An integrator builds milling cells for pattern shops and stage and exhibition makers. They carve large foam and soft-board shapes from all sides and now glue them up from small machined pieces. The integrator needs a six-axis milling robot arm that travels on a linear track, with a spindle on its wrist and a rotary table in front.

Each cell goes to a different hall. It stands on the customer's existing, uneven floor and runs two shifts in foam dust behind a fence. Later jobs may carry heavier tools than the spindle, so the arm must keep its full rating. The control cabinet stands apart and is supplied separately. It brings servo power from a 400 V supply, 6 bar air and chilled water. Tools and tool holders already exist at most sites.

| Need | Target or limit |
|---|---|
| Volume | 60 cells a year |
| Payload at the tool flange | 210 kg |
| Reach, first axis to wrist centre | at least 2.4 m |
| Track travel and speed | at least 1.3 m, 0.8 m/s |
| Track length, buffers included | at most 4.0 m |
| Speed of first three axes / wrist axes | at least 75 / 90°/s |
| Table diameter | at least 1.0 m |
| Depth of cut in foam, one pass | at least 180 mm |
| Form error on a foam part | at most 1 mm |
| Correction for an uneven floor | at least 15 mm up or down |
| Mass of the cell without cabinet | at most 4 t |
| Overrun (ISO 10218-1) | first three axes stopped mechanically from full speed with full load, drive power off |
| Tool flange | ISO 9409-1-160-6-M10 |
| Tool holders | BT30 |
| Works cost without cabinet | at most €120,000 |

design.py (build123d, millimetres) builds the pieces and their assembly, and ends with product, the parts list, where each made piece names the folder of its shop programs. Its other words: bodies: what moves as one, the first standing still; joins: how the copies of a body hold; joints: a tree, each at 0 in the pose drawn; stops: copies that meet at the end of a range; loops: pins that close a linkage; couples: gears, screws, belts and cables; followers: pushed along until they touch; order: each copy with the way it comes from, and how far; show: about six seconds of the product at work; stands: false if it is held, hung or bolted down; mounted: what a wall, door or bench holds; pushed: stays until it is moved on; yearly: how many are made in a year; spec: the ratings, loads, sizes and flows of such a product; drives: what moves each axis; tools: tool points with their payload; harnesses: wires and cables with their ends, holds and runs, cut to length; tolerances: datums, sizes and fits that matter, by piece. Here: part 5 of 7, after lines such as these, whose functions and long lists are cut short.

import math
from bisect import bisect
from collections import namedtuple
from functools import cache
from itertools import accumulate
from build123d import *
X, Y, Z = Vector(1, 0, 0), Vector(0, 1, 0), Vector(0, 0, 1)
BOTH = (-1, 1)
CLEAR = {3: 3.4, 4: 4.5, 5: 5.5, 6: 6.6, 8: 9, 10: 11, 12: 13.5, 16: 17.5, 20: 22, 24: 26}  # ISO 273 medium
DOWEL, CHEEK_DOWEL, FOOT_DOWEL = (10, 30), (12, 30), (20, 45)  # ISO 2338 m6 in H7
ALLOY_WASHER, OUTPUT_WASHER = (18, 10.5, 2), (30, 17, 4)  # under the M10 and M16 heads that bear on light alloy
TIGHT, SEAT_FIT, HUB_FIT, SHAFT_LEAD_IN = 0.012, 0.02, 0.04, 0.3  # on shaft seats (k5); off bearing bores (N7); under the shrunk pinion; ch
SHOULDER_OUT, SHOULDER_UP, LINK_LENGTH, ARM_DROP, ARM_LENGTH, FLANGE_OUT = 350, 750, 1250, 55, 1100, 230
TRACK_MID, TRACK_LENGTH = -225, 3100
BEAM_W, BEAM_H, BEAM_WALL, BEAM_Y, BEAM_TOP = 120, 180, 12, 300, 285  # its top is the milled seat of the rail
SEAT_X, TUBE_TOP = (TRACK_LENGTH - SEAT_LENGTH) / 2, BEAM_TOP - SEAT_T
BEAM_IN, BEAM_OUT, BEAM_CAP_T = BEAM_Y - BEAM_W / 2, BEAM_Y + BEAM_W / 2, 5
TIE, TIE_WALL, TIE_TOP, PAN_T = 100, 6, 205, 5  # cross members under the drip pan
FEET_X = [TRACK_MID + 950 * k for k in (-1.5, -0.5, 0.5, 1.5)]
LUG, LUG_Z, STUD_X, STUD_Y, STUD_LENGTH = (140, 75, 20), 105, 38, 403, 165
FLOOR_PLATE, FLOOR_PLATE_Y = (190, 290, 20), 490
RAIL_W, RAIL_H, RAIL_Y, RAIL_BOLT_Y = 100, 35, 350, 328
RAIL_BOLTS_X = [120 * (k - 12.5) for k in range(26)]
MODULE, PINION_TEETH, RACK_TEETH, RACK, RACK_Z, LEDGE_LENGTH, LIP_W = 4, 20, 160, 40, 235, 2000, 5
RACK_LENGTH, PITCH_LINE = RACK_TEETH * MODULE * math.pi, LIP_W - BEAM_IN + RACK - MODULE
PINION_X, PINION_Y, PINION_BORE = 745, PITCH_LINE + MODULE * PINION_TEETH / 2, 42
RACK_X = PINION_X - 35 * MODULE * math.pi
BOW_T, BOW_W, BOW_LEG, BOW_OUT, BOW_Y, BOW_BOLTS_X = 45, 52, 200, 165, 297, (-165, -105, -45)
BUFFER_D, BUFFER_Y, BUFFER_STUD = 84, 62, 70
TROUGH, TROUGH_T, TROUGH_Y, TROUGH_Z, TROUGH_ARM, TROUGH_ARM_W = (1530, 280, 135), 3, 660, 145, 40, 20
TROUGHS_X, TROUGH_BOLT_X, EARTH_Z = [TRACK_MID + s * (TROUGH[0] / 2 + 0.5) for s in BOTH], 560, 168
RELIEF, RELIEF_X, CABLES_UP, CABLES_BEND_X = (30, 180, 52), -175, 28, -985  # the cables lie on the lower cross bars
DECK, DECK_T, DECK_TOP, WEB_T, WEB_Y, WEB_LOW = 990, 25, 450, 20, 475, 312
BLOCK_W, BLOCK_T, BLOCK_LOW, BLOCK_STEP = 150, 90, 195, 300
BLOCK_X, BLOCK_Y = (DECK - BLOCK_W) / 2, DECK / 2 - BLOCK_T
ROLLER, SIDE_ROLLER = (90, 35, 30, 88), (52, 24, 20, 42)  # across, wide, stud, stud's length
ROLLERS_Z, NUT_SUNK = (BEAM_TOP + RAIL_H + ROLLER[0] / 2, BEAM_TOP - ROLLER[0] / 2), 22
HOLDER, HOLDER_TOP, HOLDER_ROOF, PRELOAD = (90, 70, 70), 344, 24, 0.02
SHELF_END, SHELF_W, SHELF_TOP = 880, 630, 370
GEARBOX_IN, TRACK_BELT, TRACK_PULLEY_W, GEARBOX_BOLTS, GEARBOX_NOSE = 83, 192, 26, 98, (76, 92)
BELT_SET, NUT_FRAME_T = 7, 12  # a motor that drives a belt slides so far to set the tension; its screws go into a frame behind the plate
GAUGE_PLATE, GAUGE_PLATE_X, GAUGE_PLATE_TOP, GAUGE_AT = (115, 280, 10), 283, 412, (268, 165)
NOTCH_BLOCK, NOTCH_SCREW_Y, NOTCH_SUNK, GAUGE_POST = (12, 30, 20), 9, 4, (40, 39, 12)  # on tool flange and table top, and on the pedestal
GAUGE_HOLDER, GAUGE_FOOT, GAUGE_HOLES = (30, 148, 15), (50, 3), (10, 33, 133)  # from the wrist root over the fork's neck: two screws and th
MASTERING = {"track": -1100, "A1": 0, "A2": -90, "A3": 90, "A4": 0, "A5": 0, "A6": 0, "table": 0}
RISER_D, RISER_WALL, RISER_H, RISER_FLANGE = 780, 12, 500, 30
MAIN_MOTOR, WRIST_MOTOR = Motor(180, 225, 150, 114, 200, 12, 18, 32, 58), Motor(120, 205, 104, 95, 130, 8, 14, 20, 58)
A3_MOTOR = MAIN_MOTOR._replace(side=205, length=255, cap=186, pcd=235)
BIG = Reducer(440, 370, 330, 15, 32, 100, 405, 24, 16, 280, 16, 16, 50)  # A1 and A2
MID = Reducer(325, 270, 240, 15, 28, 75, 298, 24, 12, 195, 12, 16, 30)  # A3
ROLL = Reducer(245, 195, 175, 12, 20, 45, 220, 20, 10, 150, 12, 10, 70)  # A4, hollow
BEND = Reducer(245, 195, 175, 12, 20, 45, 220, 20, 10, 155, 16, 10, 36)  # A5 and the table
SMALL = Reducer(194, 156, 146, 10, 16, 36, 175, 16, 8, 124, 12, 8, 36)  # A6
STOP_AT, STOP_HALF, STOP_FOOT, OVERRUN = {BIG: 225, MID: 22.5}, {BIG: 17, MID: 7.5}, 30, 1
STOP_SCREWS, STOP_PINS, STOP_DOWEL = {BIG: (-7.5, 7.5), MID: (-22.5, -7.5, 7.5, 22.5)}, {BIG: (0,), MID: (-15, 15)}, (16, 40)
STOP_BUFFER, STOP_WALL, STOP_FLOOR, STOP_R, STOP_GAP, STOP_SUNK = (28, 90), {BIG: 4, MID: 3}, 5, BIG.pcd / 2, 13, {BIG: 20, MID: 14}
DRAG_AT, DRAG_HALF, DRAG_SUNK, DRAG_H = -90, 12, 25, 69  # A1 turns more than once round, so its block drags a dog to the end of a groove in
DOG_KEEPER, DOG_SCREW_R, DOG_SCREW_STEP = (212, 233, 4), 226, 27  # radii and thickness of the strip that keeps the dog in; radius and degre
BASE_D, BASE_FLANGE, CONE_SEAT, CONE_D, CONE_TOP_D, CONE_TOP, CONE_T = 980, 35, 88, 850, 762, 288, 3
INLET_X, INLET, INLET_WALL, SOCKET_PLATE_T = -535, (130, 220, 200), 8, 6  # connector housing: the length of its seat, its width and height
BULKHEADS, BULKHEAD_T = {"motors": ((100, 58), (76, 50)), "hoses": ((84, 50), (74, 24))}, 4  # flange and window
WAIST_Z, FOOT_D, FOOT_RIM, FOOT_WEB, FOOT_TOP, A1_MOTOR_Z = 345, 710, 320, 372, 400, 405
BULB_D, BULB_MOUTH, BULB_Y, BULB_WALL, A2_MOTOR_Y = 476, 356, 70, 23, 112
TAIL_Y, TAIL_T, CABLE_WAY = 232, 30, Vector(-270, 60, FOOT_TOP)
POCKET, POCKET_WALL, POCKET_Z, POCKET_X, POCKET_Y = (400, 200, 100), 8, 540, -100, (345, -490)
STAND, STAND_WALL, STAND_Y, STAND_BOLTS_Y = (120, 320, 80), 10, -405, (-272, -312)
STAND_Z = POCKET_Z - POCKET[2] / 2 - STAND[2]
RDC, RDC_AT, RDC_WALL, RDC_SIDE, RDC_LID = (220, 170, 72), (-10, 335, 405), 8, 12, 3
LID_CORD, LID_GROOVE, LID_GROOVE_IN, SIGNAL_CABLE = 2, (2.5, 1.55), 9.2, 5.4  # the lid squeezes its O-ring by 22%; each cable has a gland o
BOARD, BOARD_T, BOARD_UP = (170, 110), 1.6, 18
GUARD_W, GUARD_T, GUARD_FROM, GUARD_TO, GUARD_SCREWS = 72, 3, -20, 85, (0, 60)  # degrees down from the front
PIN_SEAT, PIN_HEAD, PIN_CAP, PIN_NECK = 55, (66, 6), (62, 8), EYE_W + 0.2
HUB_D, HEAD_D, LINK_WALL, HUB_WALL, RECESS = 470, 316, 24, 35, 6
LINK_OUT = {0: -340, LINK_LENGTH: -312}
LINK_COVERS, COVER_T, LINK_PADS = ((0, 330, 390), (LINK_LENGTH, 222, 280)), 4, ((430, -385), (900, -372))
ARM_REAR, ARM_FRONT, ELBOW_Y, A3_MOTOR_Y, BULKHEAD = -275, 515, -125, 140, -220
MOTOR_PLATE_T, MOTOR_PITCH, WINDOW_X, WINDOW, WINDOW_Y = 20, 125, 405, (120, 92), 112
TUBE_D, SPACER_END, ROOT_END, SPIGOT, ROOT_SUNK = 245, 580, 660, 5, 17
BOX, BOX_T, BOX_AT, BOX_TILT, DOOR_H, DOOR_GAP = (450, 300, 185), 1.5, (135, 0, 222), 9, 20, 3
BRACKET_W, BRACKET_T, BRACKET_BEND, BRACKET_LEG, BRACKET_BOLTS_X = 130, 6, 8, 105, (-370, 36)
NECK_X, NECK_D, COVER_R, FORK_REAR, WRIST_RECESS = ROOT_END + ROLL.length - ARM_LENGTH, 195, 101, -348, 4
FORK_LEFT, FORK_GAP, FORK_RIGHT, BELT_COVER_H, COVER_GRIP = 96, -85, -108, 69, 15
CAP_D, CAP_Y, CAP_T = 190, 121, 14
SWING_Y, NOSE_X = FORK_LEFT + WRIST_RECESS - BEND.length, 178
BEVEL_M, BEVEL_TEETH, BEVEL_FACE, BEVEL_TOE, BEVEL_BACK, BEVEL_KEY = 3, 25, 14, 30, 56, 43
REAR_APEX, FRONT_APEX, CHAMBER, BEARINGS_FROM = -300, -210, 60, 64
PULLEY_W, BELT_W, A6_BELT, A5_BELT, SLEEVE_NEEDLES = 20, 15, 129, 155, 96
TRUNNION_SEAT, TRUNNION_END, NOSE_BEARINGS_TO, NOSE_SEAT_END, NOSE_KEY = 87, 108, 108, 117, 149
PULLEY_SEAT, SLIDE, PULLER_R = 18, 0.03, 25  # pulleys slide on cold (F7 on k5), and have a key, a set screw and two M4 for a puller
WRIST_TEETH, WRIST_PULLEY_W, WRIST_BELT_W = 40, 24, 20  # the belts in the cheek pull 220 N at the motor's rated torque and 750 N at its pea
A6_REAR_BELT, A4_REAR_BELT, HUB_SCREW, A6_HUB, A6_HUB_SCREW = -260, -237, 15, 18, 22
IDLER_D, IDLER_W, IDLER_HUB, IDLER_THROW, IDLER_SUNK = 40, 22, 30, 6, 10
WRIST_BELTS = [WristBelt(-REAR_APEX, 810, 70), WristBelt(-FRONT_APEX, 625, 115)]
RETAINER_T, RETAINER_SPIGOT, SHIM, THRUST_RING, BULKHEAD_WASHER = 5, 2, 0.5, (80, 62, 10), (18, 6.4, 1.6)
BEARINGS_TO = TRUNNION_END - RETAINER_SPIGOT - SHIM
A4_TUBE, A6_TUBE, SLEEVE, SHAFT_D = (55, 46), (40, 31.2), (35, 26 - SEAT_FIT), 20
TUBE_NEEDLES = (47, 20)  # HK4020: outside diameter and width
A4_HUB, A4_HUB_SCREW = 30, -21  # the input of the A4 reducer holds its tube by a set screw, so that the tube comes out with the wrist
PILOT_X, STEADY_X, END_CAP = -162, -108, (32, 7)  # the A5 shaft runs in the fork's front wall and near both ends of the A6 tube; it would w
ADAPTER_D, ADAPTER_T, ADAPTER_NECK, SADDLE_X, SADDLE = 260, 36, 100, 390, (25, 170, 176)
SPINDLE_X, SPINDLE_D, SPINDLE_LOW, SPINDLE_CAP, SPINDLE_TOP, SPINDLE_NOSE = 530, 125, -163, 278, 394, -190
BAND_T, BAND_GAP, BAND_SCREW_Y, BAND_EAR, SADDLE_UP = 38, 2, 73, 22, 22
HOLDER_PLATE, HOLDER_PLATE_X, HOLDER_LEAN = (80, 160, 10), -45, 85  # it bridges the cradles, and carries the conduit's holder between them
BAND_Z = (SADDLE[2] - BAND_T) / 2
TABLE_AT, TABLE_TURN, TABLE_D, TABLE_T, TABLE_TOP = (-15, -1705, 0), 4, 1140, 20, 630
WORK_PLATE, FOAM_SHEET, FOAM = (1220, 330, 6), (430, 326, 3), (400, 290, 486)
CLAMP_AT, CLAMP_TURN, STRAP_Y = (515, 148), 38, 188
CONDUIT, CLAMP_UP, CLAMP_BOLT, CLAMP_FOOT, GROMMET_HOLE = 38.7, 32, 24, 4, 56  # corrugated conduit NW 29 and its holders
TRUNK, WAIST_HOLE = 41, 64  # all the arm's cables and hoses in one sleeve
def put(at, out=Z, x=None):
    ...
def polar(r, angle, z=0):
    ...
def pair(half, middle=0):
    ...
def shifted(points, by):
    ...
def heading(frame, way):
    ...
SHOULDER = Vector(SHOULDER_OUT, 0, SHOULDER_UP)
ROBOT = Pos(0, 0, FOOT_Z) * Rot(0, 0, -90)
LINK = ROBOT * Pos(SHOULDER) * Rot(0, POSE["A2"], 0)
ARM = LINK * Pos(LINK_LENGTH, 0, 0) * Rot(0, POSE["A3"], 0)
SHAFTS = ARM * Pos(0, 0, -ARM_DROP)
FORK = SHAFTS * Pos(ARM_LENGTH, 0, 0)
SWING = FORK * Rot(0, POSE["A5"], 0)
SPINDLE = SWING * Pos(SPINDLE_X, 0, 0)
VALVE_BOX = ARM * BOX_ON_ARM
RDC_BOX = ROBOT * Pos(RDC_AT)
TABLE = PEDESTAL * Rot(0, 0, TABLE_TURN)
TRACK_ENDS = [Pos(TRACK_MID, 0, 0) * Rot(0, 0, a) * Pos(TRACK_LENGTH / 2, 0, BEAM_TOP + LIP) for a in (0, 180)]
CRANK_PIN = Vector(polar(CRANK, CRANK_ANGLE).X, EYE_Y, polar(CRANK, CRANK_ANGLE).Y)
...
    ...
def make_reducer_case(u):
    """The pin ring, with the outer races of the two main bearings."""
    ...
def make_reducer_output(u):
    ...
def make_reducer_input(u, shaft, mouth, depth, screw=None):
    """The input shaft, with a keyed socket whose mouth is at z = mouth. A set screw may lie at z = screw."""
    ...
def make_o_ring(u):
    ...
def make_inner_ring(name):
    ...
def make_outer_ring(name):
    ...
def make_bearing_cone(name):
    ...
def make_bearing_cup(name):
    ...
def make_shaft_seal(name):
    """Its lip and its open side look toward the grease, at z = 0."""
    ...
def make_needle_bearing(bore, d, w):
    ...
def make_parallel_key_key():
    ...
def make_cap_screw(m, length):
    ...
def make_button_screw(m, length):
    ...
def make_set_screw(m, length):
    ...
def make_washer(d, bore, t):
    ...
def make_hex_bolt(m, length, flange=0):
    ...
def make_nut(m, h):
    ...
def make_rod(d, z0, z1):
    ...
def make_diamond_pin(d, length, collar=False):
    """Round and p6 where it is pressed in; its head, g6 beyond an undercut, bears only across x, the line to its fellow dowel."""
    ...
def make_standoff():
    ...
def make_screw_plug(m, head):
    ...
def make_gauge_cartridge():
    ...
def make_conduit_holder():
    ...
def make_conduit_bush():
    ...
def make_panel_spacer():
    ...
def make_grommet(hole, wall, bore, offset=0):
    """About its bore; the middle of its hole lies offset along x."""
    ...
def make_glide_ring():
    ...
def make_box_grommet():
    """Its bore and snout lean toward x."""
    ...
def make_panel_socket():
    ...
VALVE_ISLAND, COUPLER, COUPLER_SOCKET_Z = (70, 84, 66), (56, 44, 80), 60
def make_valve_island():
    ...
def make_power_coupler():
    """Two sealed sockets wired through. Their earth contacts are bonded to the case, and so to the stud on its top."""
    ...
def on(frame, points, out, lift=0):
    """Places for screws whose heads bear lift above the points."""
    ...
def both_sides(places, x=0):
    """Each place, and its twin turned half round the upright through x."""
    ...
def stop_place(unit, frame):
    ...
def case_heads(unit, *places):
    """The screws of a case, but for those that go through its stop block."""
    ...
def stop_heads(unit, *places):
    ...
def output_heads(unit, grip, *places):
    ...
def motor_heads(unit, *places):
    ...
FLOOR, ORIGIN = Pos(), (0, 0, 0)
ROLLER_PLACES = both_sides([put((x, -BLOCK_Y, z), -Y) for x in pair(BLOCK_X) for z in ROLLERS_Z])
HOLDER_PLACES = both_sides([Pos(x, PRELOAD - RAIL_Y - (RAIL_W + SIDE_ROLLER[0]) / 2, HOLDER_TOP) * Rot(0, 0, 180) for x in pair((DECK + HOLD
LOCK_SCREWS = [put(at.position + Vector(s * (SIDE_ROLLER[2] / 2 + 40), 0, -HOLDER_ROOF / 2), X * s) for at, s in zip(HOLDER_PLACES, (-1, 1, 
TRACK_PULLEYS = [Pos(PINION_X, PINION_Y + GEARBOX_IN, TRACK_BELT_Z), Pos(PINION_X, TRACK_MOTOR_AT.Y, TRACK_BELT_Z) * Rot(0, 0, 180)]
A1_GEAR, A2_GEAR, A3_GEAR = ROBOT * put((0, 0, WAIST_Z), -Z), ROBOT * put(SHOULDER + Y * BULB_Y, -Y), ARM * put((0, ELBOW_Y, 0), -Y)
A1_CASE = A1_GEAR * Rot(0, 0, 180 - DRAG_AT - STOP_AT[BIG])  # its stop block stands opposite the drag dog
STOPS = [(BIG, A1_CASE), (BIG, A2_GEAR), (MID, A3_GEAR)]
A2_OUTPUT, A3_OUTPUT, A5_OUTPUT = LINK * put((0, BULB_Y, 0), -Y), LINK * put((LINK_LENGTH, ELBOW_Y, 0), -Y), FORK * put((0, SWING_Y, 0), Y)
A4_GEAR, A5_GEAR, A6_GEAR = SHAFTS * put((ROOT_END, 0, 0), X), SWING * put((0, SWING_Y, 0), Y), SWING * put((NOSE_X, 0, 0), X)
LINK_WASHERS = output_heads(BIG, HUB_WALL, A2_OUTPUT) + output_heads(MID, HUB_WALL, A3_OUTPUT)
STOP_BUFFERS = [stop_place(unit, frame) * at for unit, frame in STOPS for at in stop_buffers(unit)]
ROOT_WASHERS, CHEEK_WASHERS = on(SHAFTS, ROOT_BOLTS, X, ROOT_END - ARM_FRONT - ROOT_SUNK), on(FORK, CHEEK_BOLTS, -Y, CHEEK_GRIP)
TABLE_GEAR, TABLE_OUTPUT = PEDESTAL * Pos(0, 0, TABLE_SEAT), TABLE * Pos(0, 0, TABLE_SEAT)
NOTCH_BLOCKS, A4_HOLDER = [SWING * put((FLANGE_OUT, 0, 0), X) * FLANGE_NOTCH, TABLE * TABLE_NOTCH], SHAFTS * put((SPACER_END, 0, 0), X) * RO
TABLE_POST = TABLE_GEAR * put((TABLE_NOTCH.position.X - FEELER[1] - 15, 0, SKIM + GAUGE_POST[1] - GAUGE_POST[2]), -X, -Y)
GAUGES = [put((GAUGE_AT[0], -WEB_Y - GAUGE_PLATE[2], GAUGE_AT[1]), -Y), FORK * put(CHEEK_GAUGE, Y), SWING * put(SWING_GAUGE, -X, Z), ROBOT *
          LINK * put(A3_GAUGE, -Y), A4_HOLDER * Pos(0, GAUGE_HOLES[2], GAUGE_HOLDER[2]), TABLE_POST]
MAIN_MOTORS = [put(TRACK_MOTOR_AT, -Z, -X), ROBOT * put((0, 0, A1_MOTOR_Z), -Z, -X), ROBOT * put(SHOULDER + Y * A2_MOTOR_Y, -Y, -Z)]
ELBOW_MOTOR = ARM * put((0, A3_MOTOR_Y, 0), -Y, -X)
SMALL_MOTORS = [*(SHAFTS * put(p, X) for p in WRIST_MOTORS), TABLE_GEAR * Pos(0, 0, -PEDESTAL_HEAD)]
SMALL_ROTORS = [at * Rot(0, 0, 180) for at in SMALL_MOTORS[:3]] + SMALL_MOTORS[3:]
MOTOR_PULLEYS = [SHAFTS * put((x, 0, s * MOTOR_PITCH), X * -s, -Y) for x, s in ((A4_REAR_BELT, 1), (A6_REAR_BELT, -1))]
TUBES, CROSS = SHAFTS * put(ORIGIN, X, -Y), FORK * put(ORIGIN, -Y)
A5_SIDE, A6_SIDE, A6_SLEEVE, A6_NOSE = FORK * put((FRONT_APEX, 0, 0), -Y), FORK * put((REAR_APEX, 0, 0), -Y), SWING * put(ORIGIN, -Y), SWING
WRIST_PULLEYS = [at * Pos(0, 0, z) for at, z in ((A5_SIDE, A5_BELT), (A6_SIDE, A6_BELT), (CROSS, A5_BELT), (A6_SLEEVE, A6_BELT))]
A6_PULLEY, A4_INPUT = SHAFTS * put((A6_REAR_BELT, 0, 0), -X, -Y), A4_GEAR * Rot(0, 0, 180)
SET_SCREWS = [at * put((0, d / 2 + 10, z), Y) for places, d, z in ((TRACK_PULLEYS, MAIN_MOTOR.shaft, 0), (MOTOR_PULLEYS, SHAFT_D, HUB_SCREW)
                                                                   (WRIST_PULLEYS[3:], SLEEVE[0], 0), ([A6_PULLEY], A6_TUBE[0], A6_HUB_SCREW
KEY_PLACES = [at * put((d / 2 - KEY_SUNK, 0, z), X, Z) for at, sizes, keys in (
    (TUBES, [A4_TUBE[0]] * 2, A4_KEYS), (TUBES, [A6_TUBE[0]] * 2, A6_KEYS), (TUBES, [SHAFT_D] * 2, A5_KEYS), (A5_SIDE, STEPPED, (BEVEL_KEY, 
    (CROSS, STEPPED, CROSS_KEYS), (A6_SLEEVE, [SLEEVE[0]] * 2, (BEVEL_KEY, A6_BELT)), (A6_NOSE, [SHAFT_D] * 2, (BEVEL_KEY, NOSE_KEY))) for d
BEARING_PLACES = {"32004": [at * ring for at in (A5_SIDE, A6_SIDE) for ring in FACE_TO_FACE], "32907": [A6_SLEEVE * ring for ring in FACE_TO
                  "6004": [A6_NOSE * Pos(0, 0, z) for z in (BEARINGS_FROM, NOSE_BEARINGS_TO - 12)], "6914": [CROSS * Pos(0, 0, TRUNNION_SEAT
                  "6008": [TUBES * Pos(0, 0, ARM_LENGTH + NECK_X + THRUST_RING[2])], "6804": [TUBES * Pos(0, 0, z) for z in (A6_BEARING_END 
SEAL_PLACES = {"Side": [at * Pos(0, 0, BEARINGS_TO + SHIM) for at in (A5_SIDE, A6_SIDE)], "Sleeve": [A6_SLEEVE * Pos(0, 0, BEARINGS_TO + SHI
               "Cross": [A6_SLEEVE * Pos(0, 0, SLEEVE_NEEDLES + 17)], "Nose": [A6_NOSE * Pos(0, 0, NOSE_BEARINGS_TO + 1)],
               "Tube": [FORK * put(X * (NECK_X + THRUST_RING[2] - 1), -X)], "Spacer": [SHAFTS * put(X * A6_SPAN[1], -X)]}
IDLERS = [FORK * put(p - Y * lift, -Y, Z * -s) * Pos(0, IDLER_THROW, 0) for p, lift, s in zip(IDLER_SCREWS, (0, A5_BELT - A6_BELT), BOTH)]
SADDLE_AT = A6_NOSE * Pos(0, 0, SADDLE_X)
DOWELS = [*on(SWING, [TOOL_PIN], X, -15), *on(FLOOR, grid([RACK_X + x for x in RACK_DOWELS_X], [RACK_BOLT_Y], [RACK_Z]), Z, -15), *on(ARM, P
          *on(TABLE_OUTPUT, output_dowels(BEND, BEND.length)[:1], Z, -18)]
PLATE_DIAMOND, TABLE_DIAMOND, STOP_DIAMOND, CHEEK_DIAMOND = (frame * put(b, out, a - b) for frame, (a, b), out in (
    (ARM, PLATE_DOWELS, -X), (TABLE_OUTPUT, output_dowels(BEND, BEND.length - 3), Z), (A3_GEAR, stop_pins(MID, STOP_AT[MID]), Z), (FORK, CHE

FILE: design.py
FOOT_JOINTS = [frame * Pos(0, 0, -25) for frame in (Pos(0, 0, DECK_TOP), ROBOT)]  # at the lower ends of the pins under riser and base
VALVES, POWER_COUPLER = VALVE_BOX * Pos(VALVES_AT), VALVE_BOX * Pos(COUPLER_AT)
EARTH_POINTS = [*EARTH_STUDS, (COUPLER_AT + Z * COUPLER[2], Z)]
# Earth studs of the track: one on the beam for the cabinet's conductor, then a pair for the strap to each trough from its welded arm
FRAME_STUDS = [(Vector(TRACK_MID + TRACK_LENGTH / 2 - 25, BEAM_OUT, EARTH_Z), Y),
               *(stud for x in TROUGH_ARMS_X[::2] for stud in ((Vector(x, BEAM_OUT + 100, TROUGH_Z), Z), (Vector(x + 200, TROUGH_Y - TROUGH[1] / 2, EARTH_Z), -Y)))]
STUD_PLACES, FRAME_PLACES = [VALVE_BOX * put(p, out) for p, out in EARTH_POINTS], [put(p, out) for p, out in FRAME_STUDS]
BALANCER_PINS = [ROBOT * put(PIVOT_PIN, -Y), LINK * put(CRANK_PIN, -Y)]
HOLDERS = [ROBOT * LEDGE_CLAMP, *(ROBOT * at for at in POCKET_CLAMPS), *(LINK * at for at in LINK_CLAMPS), ARM * ARM_CLAMP, VALVE_BOX * BRACKET_CLAMP,
           SPINDLE * Pos(0, 0, SADDLE_UP) * CRADLE_CLAMP, *(ROBOT * at for at in RIM_CLAMPS), VALVE_BOX * PANEL_CLAMP]
WAIST_GLAND, (HUB_GLAND, ELBOW_GLAND) = ROBOT * Pos(CABLE_WAY), [LINK * put((x, LINK_OUT[x] - COVER_T, 0), -Y) for x in (0, LINK_LENGTH)]
CONE_GLAND, INLET_GLAND = ROBOT * put(CONE_WAY, CONE_OUT, CONE_SLOPE), ROBOT * Location(INLET_WAY)
BOX_BUSH, BOX_GLAND = VALVE_BOX * put(BOX_OUTLET, X), VALVE_BOX * put(BOX_INLET, -X, heading(Rot(-50, 0, 0), Y))
CLAMP_PLACES = [TABLE * Rot(0, 0, a) * Pos(CLAMP_AT[0], s * CLAMP_AT[1], TABLE_TOP + WORK_PLATE[2]) * Rot(0, 0, s * CLAMP_TURN) for a in (0, 180) for s in BOTH]

if __name__ == "__main__":
    floor_plate, foot_lug, beam, cross_member, rail = make_floor_plate(), make_foot_lug(), make_beam(), make_cross_member(), make_rail()
    end_bow, buffer, trough_arm, trough, limit_cam = make_end_bow(), make_buffer(), make_trough_arm(), make_trough(), make_limit_cam()
    roller_block, roller_holder, roller_stud, roller_ring = make_roller_block(), make_roller_holder(), make_roller_stud(ROLLER), make_roller_ring(ROLLER)
    assembly = Compound(children=[
        *[at * floor_plate for at in both_sides([Pos(x, FLOOR_PLATE_Y, 0) for x in FEET_X], TRACK_MID)],  # Floor plate
        *[Pos(p.X, p.Y, STUD_LENGTH + 1) * make_rod(20, -STUD_LENGTH, 0) for p in STUDS],  # Levelling stud
        *[Pos(p.X, p.Y, z) * make_nut(20, 18) for z in (LUG_Z - 18, LUG_Z + LUG[2]) for p in STUDS],  # Levelling nut
        *[at * foot_lug for at in both_sides([Pos(x, BEAM_OUT, LUG_Z) for x in FEET_X], TRACK_MID)],  # Foot lug
        *[at * beam for at in both_sides([Pos(TRACK_MID, BEAM_Y, TUBE_TOP - BEAM_H / 2)], TRACK_MID)],  # Beam
        *[put((TRACK_MID + s * TRACK_LENGTH / 2, y, TUBE_TOP - BEAM_H / 2), X * s, Z) * make_beam_cap() for s in BOTH for y in pair(-BEAM_Y)],  # Beam cap
        *[at * make_rail_seat() for at in both_sides([Pos(x, BEAM_Y, BEAM_TOP) for x in pair(SEAT_X, TRACK_MID)], TRACK_MID)],  # Rail seat
        Pos(GAUGE_AT[0] + MASTERING["track"], -BEAM_OUT, GAUGE_AT[1]) * make_notch_post(),  # Notch post-1
        *[Pos(x, 0, TIE_TOP - TIE / 2) * cross_member for x in FEET_X],  # Cross member
        Pos(TRACK_MID, 0, TIE_TOP) * make_drip_pan(),  # Drip pan-1
        Pos(RACK_X, -BEAM_IN, RACK_Z) * make_rack_ledge(),  # Rack ledge-1
        Pos(RACK_X, PITCH_LINE, RACK_Z) * make_rack(),  # Rack-1
        *[at * make_cap_screw(10, 50) for at in on(FLOOR, RACK_BOLTS, Z, RACK - 11)],  # Rack screw
        *[at * rail for at in both_sides([Pos(TRACK_MID, RAIL_Y, BEAM_TOP)], TRACK_MID)],  # Rail
        *[Pos(TRACK_MID + x, y, BEAM_TOP + RAIL_H) * make_hex_bolt(12, 55, 32) for y in pair(RAIL_BOLT_Y) for x in RAIL_BOLTS_X],  # Rail bolt
        *[at * end_bow for at in TRACK_ENDS],  # End bow
        *[at * make_hex_bolt(12, 65) for end in TRACK_ENDS for at in on(end, BOW_BOLTS, Z, BOW_T)],  # Bow bolt
        *[at * buffer for end in TRACK_ENDS for at in on(end, BUFFERS, -X)],  # Buffer
        *[at * make_nut(16, 14.8) for end in TRACK_ENDS for at in on(end, BUFFERS, X, BOW_W)],  # Buffer nut
        *[Pos(x, 0, TROUGH_Z - TROUGH_ARM / 2) * trough_arm for x in TROUGH_ARMS_X],  # Trough arm
        *[Pos(x, TROUGH_Y, TROUGH_Z) * trough for x in TROUGHS_X],  # Trough
        *[at * make_button_screw(8, 12) for at in on(FLOOR, TROUGH_BOLTS, Z, TROUGH_T)],  # Trough screw
        *[put(p, -Y) * limit_cam for p in CAMS],  # Limit cam
        *[at * make_button_screw(6, 12) for at in on(FLOOR, [p + X * dx for p in CAMS for dx in pair(CAM_BOLT)], Y, TROUGH_T)],  # Cam screw
        FLOOR * make_energy_chain(),  # Energy chain-1
        *[put(p, Z, X * -s) * make_chain_anchor() for p, s in zip(CHAIN_BOLTS, BOTH)],  # Chain anchor
        *[at * make_cap_screw(6, 20) for at in on(FLOOR, CHAIN_BOLTS, Z, 8)],  # Chain screw
        *[Pos(p) * make_strain_relief() for p in RELIEFS],  # Strain relief
        *[at * make_cap_screw(6, 65) for p in RELIEFS for at in on(Pos(p), RELIEF_BOLTS, Z, RELIEF[2])],  # Relief screw
        *[at * make_nut(6, 5.2) for at in on(FLOOR, CHAIN_BOLTS[:2] + shifted(RELIEF_BOLTS, RELIEFS[0]), -Z, TROUGH_T)],  # Trough nut
        Pos(0, 0, DECK_TOP) * make_carriage_deck(),  # Carriage deck-1
        *[at * make_side_web() for at in both_sides([put((0, -WEB_Y, 0), -Y)])],  # Side web
        *[at * make_end_web() for at in both_sides([put((DECK / 2, 0, 0), X)])],  # End web
        *[at * make_strike_plate() for at in (put((SHELF_END, 0, 0), X), put((-DECK / 2, 0, 0), -X, -Y))],  # Strike plate
        *[put((-DECK / 2, y, BEAM_TOP + BOW_T / 2), -X) * make_strike_post() for y in pair(BUFFER_Y)],  # Strike post
        *[at * roller_block for at in both_sides([put((x, -BLOCK_Y, 0), -Y) for x in pair(BLOCK_X)])],  # Roller block
        *[at * roller_holder for at in HOLDER_PLACES],  # Roller holder
        *[at * roller_stud for at in ROLLER_PLACES],  # Roller stud
        *[at * roller_ring for at in ROLLER_PLACES],  # Roller ring
        *[at * Pos(0, 0, BLOCK_T - NUT_SUNK) * make_nut(30, 18) for at in ROLLER_PLACES],  # Roller nut
        *[at * Pos(0, 0, -HOLDER_ROOF) * make_roller_stud(SIDE_ROLLER) for at in HOLDER_PLACES],  # Side roller stud
        *[at * put((0, 0, -HOLDER_ROOF), Z, -Y) * make_roller_ring(SIDE_ROLLER) for at in HOLDER_PLACES],  # Side roller ring
        *[at * make_nut(20, 18) for at in HOLDER_PLACES],  # Side roller nut
        *[at * make_hex_bolt(8, 40) for at in LOCK_SCREWS],  # Stud lock screw
        FLOOR * make_drive_shelf(),  # Drive shelf-1
        Pos(TRACK_MOTOR_AT - Z * (WEB_T + NUT_FRAME_T)) * make_track_nut_frame(),  # Track nut frame-1
        Pos(BRUSH_AT) * make_rack_brush(),  # Rack brush-1
        FLOOR * make_chain_bracket(),  # Chain bracket-1
        put((0, -WEB_Y, 0), -Y) * make_gauge_plate(),  # Gauge plate-1
        *[at * make_button_screw(8, 25) for at in on(FLOOR, GAUGE_PLATE_BOLTS, -Y, GAUGE_PLATE[2])],  # Gauge plate screw
        FLOOR * make_limit_switch(),  # Limit switch-1
        *[at * make_cap_screw(5, 20) for at in on(FLOOR, SWITCH_BOLTS, Y, 8)],  # Switch screw
        Pos(GEARBOX_AT) * make_gearbox_case(),  # Gearbox case-1
        Pos(GEARBOX_AT) * make_gearbox_shaft(PINION_BORE + HUB_FIT, RACK_Z - SHELF_TOP, 126),  # Gearbox output-1
        Pos(GEARBOX_AT + Y * GEARBOX_IN) * make_gearbox_shaft(MAIN_MOTOR.shaft, -60, 39),  # Gearbox input-1
        *[at * make_hex_bolt(16, 40) for at in on(Pos(GEARBOX_AT), GEARBOX_FEET, Z, 22)],  # Gearbox bolt
        Pos(PINION_X, PINION_Y, RACK_Z) * make_pinion(),  # Pinion-1
        TRACK_PULLEYS[0] * make_pulley(8, 32, MAIN_MOTOR.shaft, 0, TRACK_PULLEY_W, screw=0),  # Gearbox pulley-1
        TRACK_PULLEYS[1] * make_pulley(8, 32, MAIN_MOTOR.shaft, 0, TRACK_PULLEY_W, False, 0),  # Track pulley-1
        TRACK_PULLEYS[0] * Rot(0, 0, 90) * make_belt(8, 32, TRACK_BELT, 20),  # Track belt-1
        Pos(0, 0, DECK_TOP) * make_riser_foot(),  # Riser foot-1
        Pos(0, 0, DECK_TOP) * make_riser_shell(),  # Riser shell-1
        ROBOT * make_riser_head(),  # Riser head-1
        *[at * Pos(FOOT_PINS[0]) * make_rod(FOOT_DOWEL[0], 0, FOOT_DOWEL[1]) for at in FOOT_JOINTS],  # Foot dowel
        *[at * Pos(FOOT_PINS[1] + Z * (FOOT_DOWEL[1] / 2)) * make_diamond_pin(*FOOT_DOWEL) for at in FOOT_JOINTS],  # Foot diamond pin
        *[at * make_cap_screw(20, 45) for at in on(FLOOR, FOOT_BOLTS, Z, DECK_TOP + RISER_FLANGE - 8)],  # Riser screw
        ROBOT * make_base(),  # Base-1
        ROBOT * Pos(0, 0, BASE_TOP + RECESS - DRAG_SUNK) * Rot(0, 0, DRAG_AT) * make_drag_dog(),  # Drag dog-1
        ROBOT * Pos(0, 0, DOG_SEAT) * make_dog_keeper(),  # Dog keeper-1
        *[at * make_button_screw(5, 12) for at in on(ROBOT, DOG_SCREWS, Z, DOG_KEEPER[2])],  # Dog keeper screw
        *[at * make_hex_bolt(24, 90) for at in on(ROBOT, FOOT_BOLTS, Z, BASE_FLANGE)],  # Base bolt
        ROBOT * make_waist_cone(),  # Waist cone-1
        *[ROBOT * put(out * (CONE_D / 2 + CONE_T) + Z * (CONE_SEAT + 12), out, Z) * make_button_screw(6, 12) for out in CONE_SCREWS],  # Cone screw
        CONE_GLAND * make_grommet(CONE_HOLE, CONE_T + 5.8, TRUNK, CONE_OFFSET),  # Cone grommet-1

        ROBOT * make_conduit_tray(),  # Conduit tray-1
        *[at * make_button_screw(6, 12) for at in on(ROBOT, TRAY_SCREWS, -Z, CONE_T)],  # Tray screw
        ROBOT * make_inlet_housing(),  # Inlet housing-1
        INLET_GLAND * make_grommet(WAIST_HOLE, INLET_WALL, TRUNK),  # Inlet grommet-1
        ROBOT * put((INLET_BACK - SOCKET_PLATE_T, 0, BASE_FLANGE), X, Y) * make_socket_plate(),  # Socket plate-1
        *[at * make_button_screw(6, 16) for at in on(ROBOT, INLET_SCREWS, -X, SOCKET_PLATE_T)],  # Socket plate screw
        ROBOT * SOCKET_PLACES["motors"] * make_bulkhead("motors"),  # Motors socket-1
        ROBOT * SOCKET_PLACES["hoses"] * make_bulkhead("hoses"),  # Hoses socket-1
        *[at * make_button_screw(4, 10) for name in BULKHEADS for at in on(ROBOT * SOCKET_PLACES[name], socket_bolts(name), Z, BULKHEAD_T)],  # Socket screw
        ROBOT * SOCKET_PLACES["data"] * make_round_socket("data"),  # Data socket-1
        ROBOT * SOCKET_PLACES["spindle"] * make_round_socket("spindle"),  # Spindle socket-1
        ROBOT * SOCKET_PLACES["valves"] * make_round_socket("valves"),  # Valves socket-1
        *[at * make_cap_screw(8, 20) for at in on(ROBOT, INLET_BOLTS, Z, INLET_FOOT)],  # Inlet screw
        ROBOT * make_column(),  # Column-1
        *[at * make_reducer_case(BIG) for at in (A1_CASE, A2_GEAR)],  # Main reducer case
        *[at * make_reducer_output(BIG) for at in (A1_GEAR, A2_OUTPUT)],  # Main reducer output
        *[at * make_reducer_input(BIG, MAIN_MOTOR.shaft, -34, 54) for at in (A1_GEAR * Rot(0, 0, 180), A2_GEAR * Rot(0, 0, -90))],  # Main reducer input
        *[at * Pos(0, 0, -4) * make_o_ring(BIG) for at in (A1_GEAR, A2_GEAR)],  # Main O ring
        *[at * make_cap_screw(16, 55) for at in case_heads(BIG, A1_CASE, A2_GEAR)],  # Main case screw
        *[stop_place(BIG, at) * make_main_stop_block() for at in (A1_CASE, A2_GEAR)],  # Main stop block
        *[at * make_cap_screw(16, 90) for at in stop_heads(BIG, A1_CASE, A2_GEAR)],  # Main stop screw
        *[at * make_stop_buffer() for at in STOP_BUFFERS[:4]],  # Stop buffer
        *[at * make_a3_stop_buffer() for at in STOP_BUFFERS[4:]],  # A3 stop buffer
        *[at * Pos(0, 0, STOP_FLOOR) * make_cap_screw(6, 12) for at in STOP_BUFFERS],  # Stop buffer screw
        *[at * make_rod(STOP_DOWEL[0], *pair(STOP_DOWEL[1] / 2)) for unit, frame in STOPS for at in on(frame, stop_pins(unit, STOP_AT[unit])[:1], Z)],  # Stop dowel
        STOP_DIAMOND * make_diamond_pin(*STOP_DOWEL),  # Stop diamond pin-1
        *[at * make_cap_screw(16, 60) for at in output_heads(BIG, HUB_WALL, A1_GEAR) + [at * Pos(0, 0, OUTPUT_WASHER[2]) for at in LINK_WASHERS]],  # Output screw
        *[at * make_washer(*OUTPUT_WASHER) for at in LINK_WASHERS],  # Output washer
        *[at * make_motor_case(MAIN_MOTOR) for at in MAIN_MOTORS],  # Main motor case
        *[at * make_motor_stator(MAIN_MOTOR) for at in MAIN_MOTORS],  # Main motor stator
        *[at * make_motor_brake(MAIN_MOTOR) for at in MAIN_MOTORS],  # Main motor brake
        *[at * make_motor_resolver(MAIN_MOTOR) for at in MAIN_MOTORS],  # Main motor resolver
        *[at * make_motor_rotor(MAIN_MOTOR) for at in MAIN_MOTORS],  # Main motor rotor
        *[at * make_cap_screw(12, 50) for at in motor_heads(MAIN_MOTOR, MAIN_MOTORS[0])],  # Track motor screw
        *[at * make_cap_screw(12, 35) for at in motor_heads(MAIN_MOTOR, *MAIN_MOTORS[1:]) + motor_heads(A3_MOTOR, ELBOW_MOTOR)],  # Main motor screw
        ELBOW_MOTOR * make_motor_case(A3_MOTOR),  # A3 motor case-1
        ELBOW_MOTOR * make_motor_stator(A3_MOTOR),  # A3 motor stator-1
        ELBOW_MOTOR * make_motor_brake(A3_MOTOR),  # A3 motor brake-1
        ELBOW_MOTOR * make_motor_resolver(A3_MOTOR),  # A3 motor resolver-1
        ELBOW_MOTOR * make_motor_rotor(A3_MOTOR),  # A3 motor rotor-1
        *[at * make_screw_plug(16, 24) for at in on(ROBOT, OIL_PLUGS, Z) + on(SWING, SWING_PLUGS, -X)],  # Oil plug
        *[at * make_screw_plug(16, 24) for at in on(ARM, BELT_PORTS, -Y)],  # Belt port plug
        ROBOT * put(SHOULDER + Y * BULB_Y, Y) * make_guard_band(),  # Guard band-1
        *[A2_GEAR * put(polar(BIG.d / 2 + GUARD_T, -a, BIG.flange / 2), polar(1, -a), Z) * make_button_screw(6, 12) for a in GUARD_SCREWS],  # Guard screw
        ROBOT * Pos(POCKET_X, POCKET_Y[0], POCKET_Z) * make_left_fork_pocket(),  # Left fork pocket-1
        ROBOT * Pos(POCKET_X, POCKET_Y[1], POCKET_Z) * make_right_fork_pocket(),  # Right fork pocket-1
        ROBOT * Pos(0, STAND_Y, STAND_Z + STAND[2] / 2) * make_pocket_stand(),  # Pocket stand-1
        *[at * make_hex_bolt(16, 30) for at in on(ROBOT, POCKET_BOLTS, Y, POCKET_WALL) + on(ROBOT, STAND_BOLTS, Z, STAND_WALL)],  # Pocket bolt
        RDC_BOX * make_resolver_box(),  # Resolver box-1
        *[at * make_cap_screw(6, 20) for at in on(RDC_BOX, RDC_BOLTS, Z, RDC_WALL)],  # Resolver box screw
        *[at * make_standoff() for at in on(RDC_BOX, BOARD_SCREWS, Z, RDC_WALL)],  # Standoff
        RDC_BOX * Pos(0, 0, BOARD_UP) * make_resolver_board(),  # Resolver board-1
        *[at * make_button_screw(3, 6) for at in on(RDC_BOX, BOARD_SCREWS, Z, BOARD_UP + BOARD_T)],  # Board screw
        *[at * make_panel_socket() for at in on(RDC_BOX, RDC_SOCKETS, X)],  # Panel socket
        RDC_BOX * put(RDC_VENT, X) * make_screw_plug(16, 24),  # Vent plug-1
        *[at * make_cable_gland() for at in on(RDC_BOX, RDC_GLANDS.values(), -X)],  # Cable gland
        RDC_BOX * Pos(0, 0, RDC[2] - LID_GROOVE[1] + LID_CORD / 2) * make_lid_o_ring(),  # Lid O ring-1
        RDC_BOX * make_resolver_lid(),  # Resolver lid-1
        *[at * make_button_screw(4, 10) for at in on(RDC_BOX, RDC_LID_SCREWS, Z, RDC_LID)],  # Lid screw
        BALANCER * make_balancer_cylinder(),  # Balancer cylinder-1
        BALANCER * Pos(0, 0, PULL.length) * make_balancer_rod(),  # Balancer rod-1
        *[at * make_balancer_pin() for at in BALANCER_PINS],  # Balancer pin
        *[at * Pos(0, 0, PIN_NECK) * make_pin_cap() for at in BALANCER_PINS],  # Pin cap
        *[at * Pos(0, 0, PIN_NECK + PIN_CAP[1]) * make_hex_bolt(16, 30) for at in BALANCER_PINS],  # Pin bolt
        LINK * make_link_arm(),  # Link arm-1
        LINK * put((0, LINK_OUT[0], 0), -Y) * make_hub_cover(),  # Hub cover-1
        LINK * put((LINK_LENGTH, LINK_OUT[LINK_LENGTH], 0), -Y) * make_elbow_cover(),  # Elbow cover-1
        *[at * make_button_screw(6, 16) for x, _, d in LINK_COVERS for at in on(LINK, cover_screws(x, d), -Y, COVER_T)],  # Link cover screw
        HUB_GLAND * make_grommet(GROMMET_HOLE, COVER_T, CONDUIT),  # Link grommet-1
        ELBOW_GLAND * make_glide_ring(),  # Glide ring-1
        WAIST_GLAND * make_grommet(WAIST_HOLE, FOOT_TOP - FOOT_WEB, TRUNK),  # Waist grommet-1
        *[at * make_conduit_holder() for at in HOLDERS],  # Conduit holder
        *[at * Pos(x, 0, CLAMP_FOOT) * make_cap_screw(6, 16) for at in HOLDERS for x in pair(CLAMP_BOLT)],  # Holder screw
        ARM * make_arm(),  # Arm-1
        A3_GEAR * make_reducer_case(MID),  # A3 reducer case-1
        A3_OUTPUT * make_reducer_output(MID),  # A3 reducer output-1
        A3_GEAR * Rot(0, 0, 180) * make_reducer_input(MID, MAIN_MOTOR.shaft, ELBOW_Y - A3_MOTOR_Y + 10, 52),  # A3 reducer input-1
        A3_GEAR * Pos(0, 0, -4) * make_o_ring(MID),  # A3 O ring-1
        *[at * make_cap_screw(12, 50) for at in case_heads(MID, A3_GEAR)],  # A3 case screw
        stop_place(MID, A3_GEAR) * make_a3_stop_block(),  # A3 stop block-1
        *[at * make_cap_screw(12, 70) for at in stop_heads(MID, A3_GEAR)],  # A3 stop screw
        ARM * put((WINDOW_X, WINDOW_Y, -ARM_DROP), Y) * make_window_cover(),  # Window cover-1
        *[at * make_button_screw(4, 8) for at in on(ARM, WINDOW_SCREWS, Y, 3)],  # Window screw
        SHAFTS * put((ARM_REAR, 0, 0), -X) * make_motor_plate(),  # Motor plate-1
        *[SHAFTS * put((ARM_REAR - FRAME_SUNK, 0, p.Z), X) * make_wrist_nut_frame() for p in WRIST_MOTORS[:2]],  # Wrist nut frame
        *[at * make_cap_screw(10, 40) for at in on(ARM, PLATE_BOLTS, -X, MOTOR_PLATE_T)],  # Motor plate screw
        *[at * make_motor_case(WRIST_MOTOR) for at in SMALL_MOTORS],  # Small motor case
        *[at * make_motor_stator(WRIST_MOTOR) for at in SMALL_MOTORS],  # Small motor stator
        *[at * make_motor_brake(WRIST_MOTOR) for at in SMALL_MOTORS],  # Small motor brake
        *[at * make_motor_resolver(WRIST_MOTOR) for at in SMALL_MOTORS],  # Small motor resolver
        *[at * make_motor_rotor(WRIST_MOTOR) for at in SMALL_ROTORS],  # Small motor rotor
        *[at * make_cap_screw(8, 30) for at in motor_heads(WRIST_MOTOR, *SMALL_MOTORS)],  # Small motor screw
        *[at * make_pulley(5, 48, SHAFT_D, 23, flanged=False, screw=HUB_SCREW) for at in MOTOR_PULLEYS],  # Motor pulley
        *[at * make_set_screw(6, 10) for at in SET_SCREWS],  # Set screw
        *[SHAFTS * put((x, 0, 0), X, Z * s) * make_belt(5, 48, MOTOR_PITCH) for x, s in ((A4_REAR_BELT, 1), (A6_REAR_BELT, -1))],  # Rear belt
        TUBES * Pos(0, 0, A4_REAR_BELT) * make_a4_tube_pulley(),  # A4 tube pulley-1
        *[at * make_washer(*BULKHEAD_WASHER) for at in on(ARM, BULKHEAD_SCREWS, -X)],  # Bulkhead washer
        *[at * make_button_screw(6, 12) for at in on(ARM, BULKHEAD_SCREWS, -X, BULKHEAD_WASHER[2])],  # Bulkhead screw
        A6_PULLEY * make_pulley(5, 48, A6_TUBE[0] + SLIDE, A6_HUB, screw=A6_HUB_SCREW, pulled=True),  # A6 tube pulley-1
        TUBES * make_coupling(),  # Coupling-1
        TUBES * make_a4_tube(),  # A4 tube-1
        TUBES * make_a6_tube(),  # A6 tube-1
        TUBES * make_a5_shaft(),  # A5 shaft-1
        *[at * make_parallel_key_key() for at in KEY_PLACES],  # Key
        TUBES * Pos(0, 0, BULKHEAD) * make_needle_bearing(A6_TUBE[0], *TUBE_NEEDLES),  # Needle bearing HK4020-1
        A6_SLEEVE * Pos(0, 0, SLEEVE_NEEDLES) * make_needle_bearing(SHAFT_D, SLEEVE[1] + SEAT_FIT, 16),  # Needle bearing HK2016-1
        *[at * make_inner_ring("6004") for at in BEARING_PLACES["6004"]],  # Inner ring 6004
        *[at * make_outer_ring("6004") for at in BEARING_PLACES["6004"]],  # Outer ring 6004
        *[at * make_inner_ring("6804") for at in BEARING_PLACES["6804"]],  # Inner ring 6804
        *[at * make_outer_ring("6804") for at in BEARING_PLACES["6804"]],  # Outer ring 6804
        *[at * make_bearing_cone("32907") for at in BEARING_PLACES["32907"]],  # Inner ring 32907
        *[at * make_bearing_cup("32907") for at in BEARING_PLACES["32907"]],  # Outer ring 32907
        *[at * make_inner_ring("6008") for at in BEARING_PLACES["6008"]],  # Inner ring 6008
        *[at * make_outer_ring("6008") for at in BEARING_PLACES["6008"]],  # Outer ring 6008
        *[at * make_bearing_cone("32004") for at in BEARING_PLACES["32004"]],  # Inner ring 32004
        *[at * make_bearing_cup("32004") for at in BEARING_PLACES["32004"]],  # Outer ring 32004
        *[at * make_inner_ring("6914") for at in BEARING_PLACES["6914"]],  # Inner ring 6914
        *[at * make_outer_ring("6914") for at in BEARING_PLACES["6914"]],  # Outer ring 6914
        *[at * make_shaft_seal("Side") for at in SEAL_PLACES["Side"]],  # Side seal
        *[at * make_shaft_seal("Sleeve") for at in SEAL_PLACES["Sleeve"]],  # Sleeve seal
        *[at * make_shaft_seal("Cross") for at in SEAL_PLACES["Cross"]],  # Cross seal
        *[at * make_shaft_seal("Nose") for at in SEAL_PLACES["Nose"]],  # Nose seal
        *[at * make_shaft_seal("Tube") for at in SEAL_PLACES["Tube"]],  # Tube seal
        *[at * make_shaft_seal("Spacer") for at in SEAL_PLACES["Spacer"]],  # Spacer seal
        SHAFTS * put((ARM_FRONT, 0, 0), X) * make_arm_spacer(),  # Arm spacer-1
        SHAFTS * put((SPACER_END, 0, 0), X) * make_wrist_root(),  # Wrist root-1
        *[at * make_washer(*ALLOY_WASHER) for at in ROOT_WASHERS + CHEEK_WASHERS],  # Hard washer
        *[at * Pos(0, 0, ALLOY_WASHER[2]) * make_cap_screw(10, 150) for at in ROOT_WASHERS],  # Root screw
        A4_GEAR * make_reducer_case(ROLL),  # A4 reducer case-1
        A4_GEAR * make_reducer_output(ROLL),  # A4 reducer output-1
        A4_INPUT * make_reducer_input(ROLL, A4_TUBE[0], -A4_HUB, A4_HUB + 40, A4_HUB_SCREW),  # A4 reducer input-1
        *[at * make_reducer_case(BEND) for at in (A5_GEAR, TABLE_GEAR)],  # Flat reducer case
        *[at * make_reducer_output(BEND) for at in (A5_OUTPUT, TABLE_OUTPUT)],  # Flat reducer output
        *[at * make_reducer_input(BEND, SHAFT_D, -BEND.pilot, 44) for at in (A5_OUTPUT, TABLE_GEAR)],  # Flat reducer input
        *[at * Pos(0, 0, -4) * make_o_ring(BEND) for at in (A4_GEAR, A5_GEAR, TABLE_GEAR)],  # Wrist O ring
        *[at * make_cap_screw(10, 35) for at in case_heads(BEND, A4_GEAR, A5_GEAR, TABLE_GEAR)],  # Wrist case screw
        *[at * make_cap_screw(10, 75) for at in on(A4_GEAR, output_bolts(ROLL, ORIGIN, Z), -Z, ROLL.pilot)],  # Fork screw
        FORK * make_fork(),  # Fork-1
        *[FORK * at * make_screw_plug(24, 50) for at in FORK_PLUGS],  # Filler cap
        *[FORK * at * make_wrist_buffer() for at in FORK_BUFFERS],  # Wrist buffer
        *[at * make_button_screw(5, 12) for buffer_at in FORK_BUFFERS for at in on(FORK * buffer_at, WRIST_BUFFER_SCREWS, Z, 3)],  # Wrist buffer screw
        FORK * put((PILOT_X + 8.5, 0, 0), X) * make_rod(END_CAP[0], 0, END_CAP[1]),  # End cap-1
        *[at * make_rod(CHEEK_DOWEL[0] + TIGHT, 0, CHEEK_DOWEL[1]) for at in on(FORK, CHEEK_DOWELS[:1], Y, -15)],  # Cheek dowel
        CHEEK_DIAMOND * make_diamond_pin(*CHEEK_DOWEL, collar=True),  # Cheek diamond pin-1
        FORK * make_cheek(),  # Cheek-1
        *[at * Pos(0, 0, ALLOY_WASHER[2]) * make_cap_screw(10, 120) for at in CHEEK_WASHERS],  # Cheek screw
        FORK * put((0, CAP_Y, 0), Y) * make_wrist_cap(),  # Wrist cap-1
        *[at * make_cap_screw(10, 40) for at in on(FORK, output_bolts(BEND, (0, CAP_Y, 0), Y), Y, CAP_T - 9)],  # Cap screw
        FORK * make_belt_cover(),  # Belt cover-1
        *[at * make_cap_screw(6, 25) for at in on(FORK, COVER_SCREWS, -Y, COVER_GRIP)],  # Belt cover screw
        *[at * make_gauge_cartridge() for at in GAUGES],  # Gauge cartridge
        A4_HOLDER * make_gauge_holder(),  # Gauge holder-1
        *[at * make_cap_screw(6, 25) for at in on(A4_HOLDER, GAUGE_SCREWS, Z, GAUGE_HOLDER[2])],  # Gauge holder screw
        *[at * make_notch_block() for at in NOTCH_BLOCKS],  # Notch block
        *[at * make_cap_screw(4, 25) for block in NOTCH_BLOCKS for at in on(block, NOTCH_SCREWS, Z, NOTCH_BLOCK[2] - NOTCH_SUNK)],  # Notch screw
        TABLE_POST * make_gauge_post(),  # Gauge post-1
        FORK * put((REAR_APEX, 0, 0), -X, -Y) * make_bevel_gear(A6_TUBE[0]),  # Tube bevel gear-1
        *[at * make_bevel_gear(SHAFT_D) for at in (A5_SIDE, FORK * put((FRONT_APEX, 0, 0), -X, -Y), A6_SIDE, A6_NOSE)],  # Bevel gear
        A6_SLEEVE * make_bevel_gear(SLEEVE[0]),  # Sleeve bevel gear-1
        A5_SIDE * make_long_bevel_shaft(),  # Long bevel shaft-1
        A6_NOSE * make_nose_bevel_shaft(),  # Nose bevel shaft-1
        A6_SIDE * make_short_bevel_shaft(),  # Short bevel shaft-1
        A6_SLEEVE * make_bevel_sleeve(),  # Bevel sleeve-1
        CROSS * make_cross_shaft(),  # Cross shaft-1
        *[at * make_wrist_pulley(PULLEY_SEAT, False) for at in WRIST_PULLEYS[:2]],  # Wrist pulley
        WRIST_PULLEYS[2] * make_wrist_pulley(PULLEY_SEAT, True),  # Cross pulley-1
        WRIST_PULLEYS[3] * make_wrist_pulley(SLEEVE[0], True),  # Sleeve pulley-1
        WRIST_PULLEYS[0] * make_wrist_belt(WRIST_BELTS[1]),  # A5 belt-1
        WRIST_PULLEYS[1] * make_wrist_belt(WRIST_BELTS[0]),  # A6 belt-1
        *[at * Pos(0, 0, BEARINGS_TO) * make_washer(seat("32004") - 0.1, 30, SHIM) for at in (A5_SIDE, A6_SIDE)],  # Side shim
        A6_SLEEVE * Pos(0, 0, BEARINGS_TO) * make_washer(seat("32907") - 0.1, 45, SHIM),  # Sleeve shim-1
        *[at * Pos(0, 0, -FORK_RIGHT) * make_side_retainer() for at in (A5_SIDE, A6_SIDE)],  # Side retainer
        *[at * make_button_screw(4, 16) for at in on(FORK, RETAINER_SCREWS, -Y, RETAINER_T)],  # Retainer screw
        A6_SLEEVE * Pos(0, 0, TRUNNION_END) * make_sleeve_retainer(),  # Sleeve retainer-1

        *[at * make_button_screw(3, 12) for at in on(SWING, TRUNNION_SCREWS, -Y, RETAINER_T)],  # Trunnion screw
        TUBES * Pos(0, 0, ARM_LENGTH + NECK_X) * make_thrust_ring(),  # Thrust ring-1
        FORK * put((REAR_APEX - BEVEL_BACK, 0, 0), -X) * make_tube_spacer(),  # Tube spacer-1
        FORK * put((FRONT_APEX - BEVEL_BACK, 0, 0), -X) * make_shaft_spacer(),  # Shaft spacer-1
        *[at * Pos(0, 0, BEVEL_BACK) * make_gear_spacer() for at in (A5_SIDE, A6_SIDE, A6_NOSE)],  # Gear spacer
        A6_SLEEVE * Pos(0, 0, BEVEL_BACK) * make_sleeve_spacer(),  # Sleeve spacer-1
        *[at * make_idler_hub() for at in IDLERS],  # Idler hub
        *[at * make_idler_ring() for at in IDLERS],  # Idler ring
        FORK * put(IDLER_SCREWS[1], -Y) * make_washer(22, CLEAR[8], A5_BELT - A6_BELT),  # Idler post-1
        IDLERS[0] * Pos(0, -IDLER_THROW, IDLER_SPAN[1] - IDLER_SUNK) * make_cap_screw(8, 40),  # Short idler screw-1
        IDLERS[1] * Pos(0, -IDLER_THROW, IDLER_SPAN[1] - IDLER_SUNK) * make_cap_screw(8, 65),  # Long idler screw-1
        SWING * make_swing_housing(),  # Swing housing-1
        A6_GEAR * make_reducer_case(SMALL),  # A6 reducer case-1
        A6_GEAR * make_reducer_output(SMALL),  # A6 reducer output-1
        A6_GEAR * make_reducer_input(SMALL, SHAFT_D, -46, NOSE_KEY + WRIST_PULLEY_W / 2 - NOSE_X + 46),  # A6 reducer input-1
        A6_GEAR * Pos(0, 0, -4) * make_o_ring(SMALL),  # A6 O ring-1
        *[at * make_cap_screw(8, 30) for at in case_heads(SMALL, A6_GEAR)],  # A6 case screw
        A6_NOSE * Pos(0, 0, FLANGE_OUT) * make_tool_flange(),  # Tool flange-1
        *[at * make_cap_screw(8, 20) for at in on(SWING, output_bolts(SMALL, (FLANGE_OUT, 0, 0), X), X, -9)],  # Flange screw
        *[at * make_rod(DOWEL[0], 0, DOWEL[1]) for at in DOWELS],  # Dowel
        PLATE_DIAMOND * make_diamond_pin(*DOWEL, collar=True),  # Plate diamond pin-1
        TABLE_DIAMOND * make_diamond_pin(*DOWEL),  # Diamond pin-1
        A6_NOSE * Pos(0, 0, FLANGE_OUT) * make_spindle_adapter(),  # Spindle adapter-1
        *[at * make_cap_screw(10, 40) for at in on(SWING, TOOL_BOLTS, X, ADAPTER_T - 11)],  # Adapter screw
        SADDLE_AT * make_saddle_plate(),  # Saddle plate-1
        *[at * make_cap_screw(10, 35) for at in on(SWING, SADDLE_BOLTS, X, SADDLE[0] - 11) + on(SWING, CRADLE_BOLTS, -X, SADDLE[0] - 11)],  # Saddle screw
        *[SPINDLE * Pos(0, 0, z) * make_cradle() for z in pair(BAND_Z, SADDLE_UP)],  # Cradle
        SPINDLE * put((0, -SADDLE[1] / 2, SADDLE_UP), -Y, X) * make_holder_plate(),  # Holder plate-1
        *[at * make_button_screw(6, 20) for at in on(SPINDLE * Pos(0, 0, SADDLE_UP), HOLDER_PLATE_BOLTS, -Y, HOLDER_PLATE[2])],  # Holder plate screw
        *[SPINDLE * Pos(0, 0, z) * make_clamp_band() for z in pair(BAND_Z, SADDLE_UP)],  # Clamp band
        *[at * make_cap_screw(8, 45) for at in on(SWING, BAND_BOLTS, X, 2 * BAND_GAP + BAND_EAR)],  # Band screw
        SPINDLE * make_spindle_body(),  # Spindle body-1
        SPINDLE * make_spindle_cap(),  # Spindle cap-1
        SPINDLE * make_spindle_shaft(),  # Spindle shaft-1
        SPINDLE * Pos(0, 0, SPINDLE_NOSE + TAPER) * make_spindle_gripper(),  # Spindle gripper-1
        SPINDLE * Pos(0, 0, SPINDLE_NOSE + TAPER) * make_pull_stud(),  # Pull stud-1
        SPINDLE * make_tool_holder(),  # Tool holder-1
        SPINDLE * make_cutter(),  # Cutter-1
        VALVE_BOX * make_box_bracket(),  # Box bracket-1
        VALVE_BOX * Pos(-BOX[0] / 2, 0, 0) * make_valve_box(),  # Valve box-1
        *[at * make_cap_screw(8, 20) for at in on(VALVE_BOX, BRACKET_BOLTS[2:], Z, BRACKET_T) + on(VALVE_BOX, [(p.X, p.Y, BOX_T) for p in BRACKET_BOLTS[:2]], Z)],  # Box screw
        *[at * make_cap_screw(6, 8) for at in on(VALVE_BOX, BOX_BOLTS, Z, BOX_T)],  # Bracket screw
        VALVES * make_valve_island(),  # Valve island-1
        POWER_COUPLER * make_power_coupler(),  # Power coupler-1
        *[at * make_cap_screw(5, 8) for at in on(VALVE_BOX, VALVE_BOLTS + COUPLER_BOLTS, Z, VALVES_AT.Z + 5)],  # Unit screw
        VALVE_BOX * Pos(0, 0, PANEL_LOW) * make_box_panel(),  # Box panel-1
        *[at * make_panel_spacer() for at in on(VALVE_BOX, PANEL_BOLTS, Z, BOX_T)],  # Panel spacer
        *[at * make_button_screw(6, 12) for at in on(VALVE_BOX, PANEL_BOLTS, -Z) + on(VALVE_BOX, PANEL_BOLTS, Z, VALVES_AT.Z)],  # Panel screw
        BOX_GLAND * make_box_grommet(),  # Box grommet-1
        BOX_BUSH * make_conduit_bush(),  # Conduit bush-1
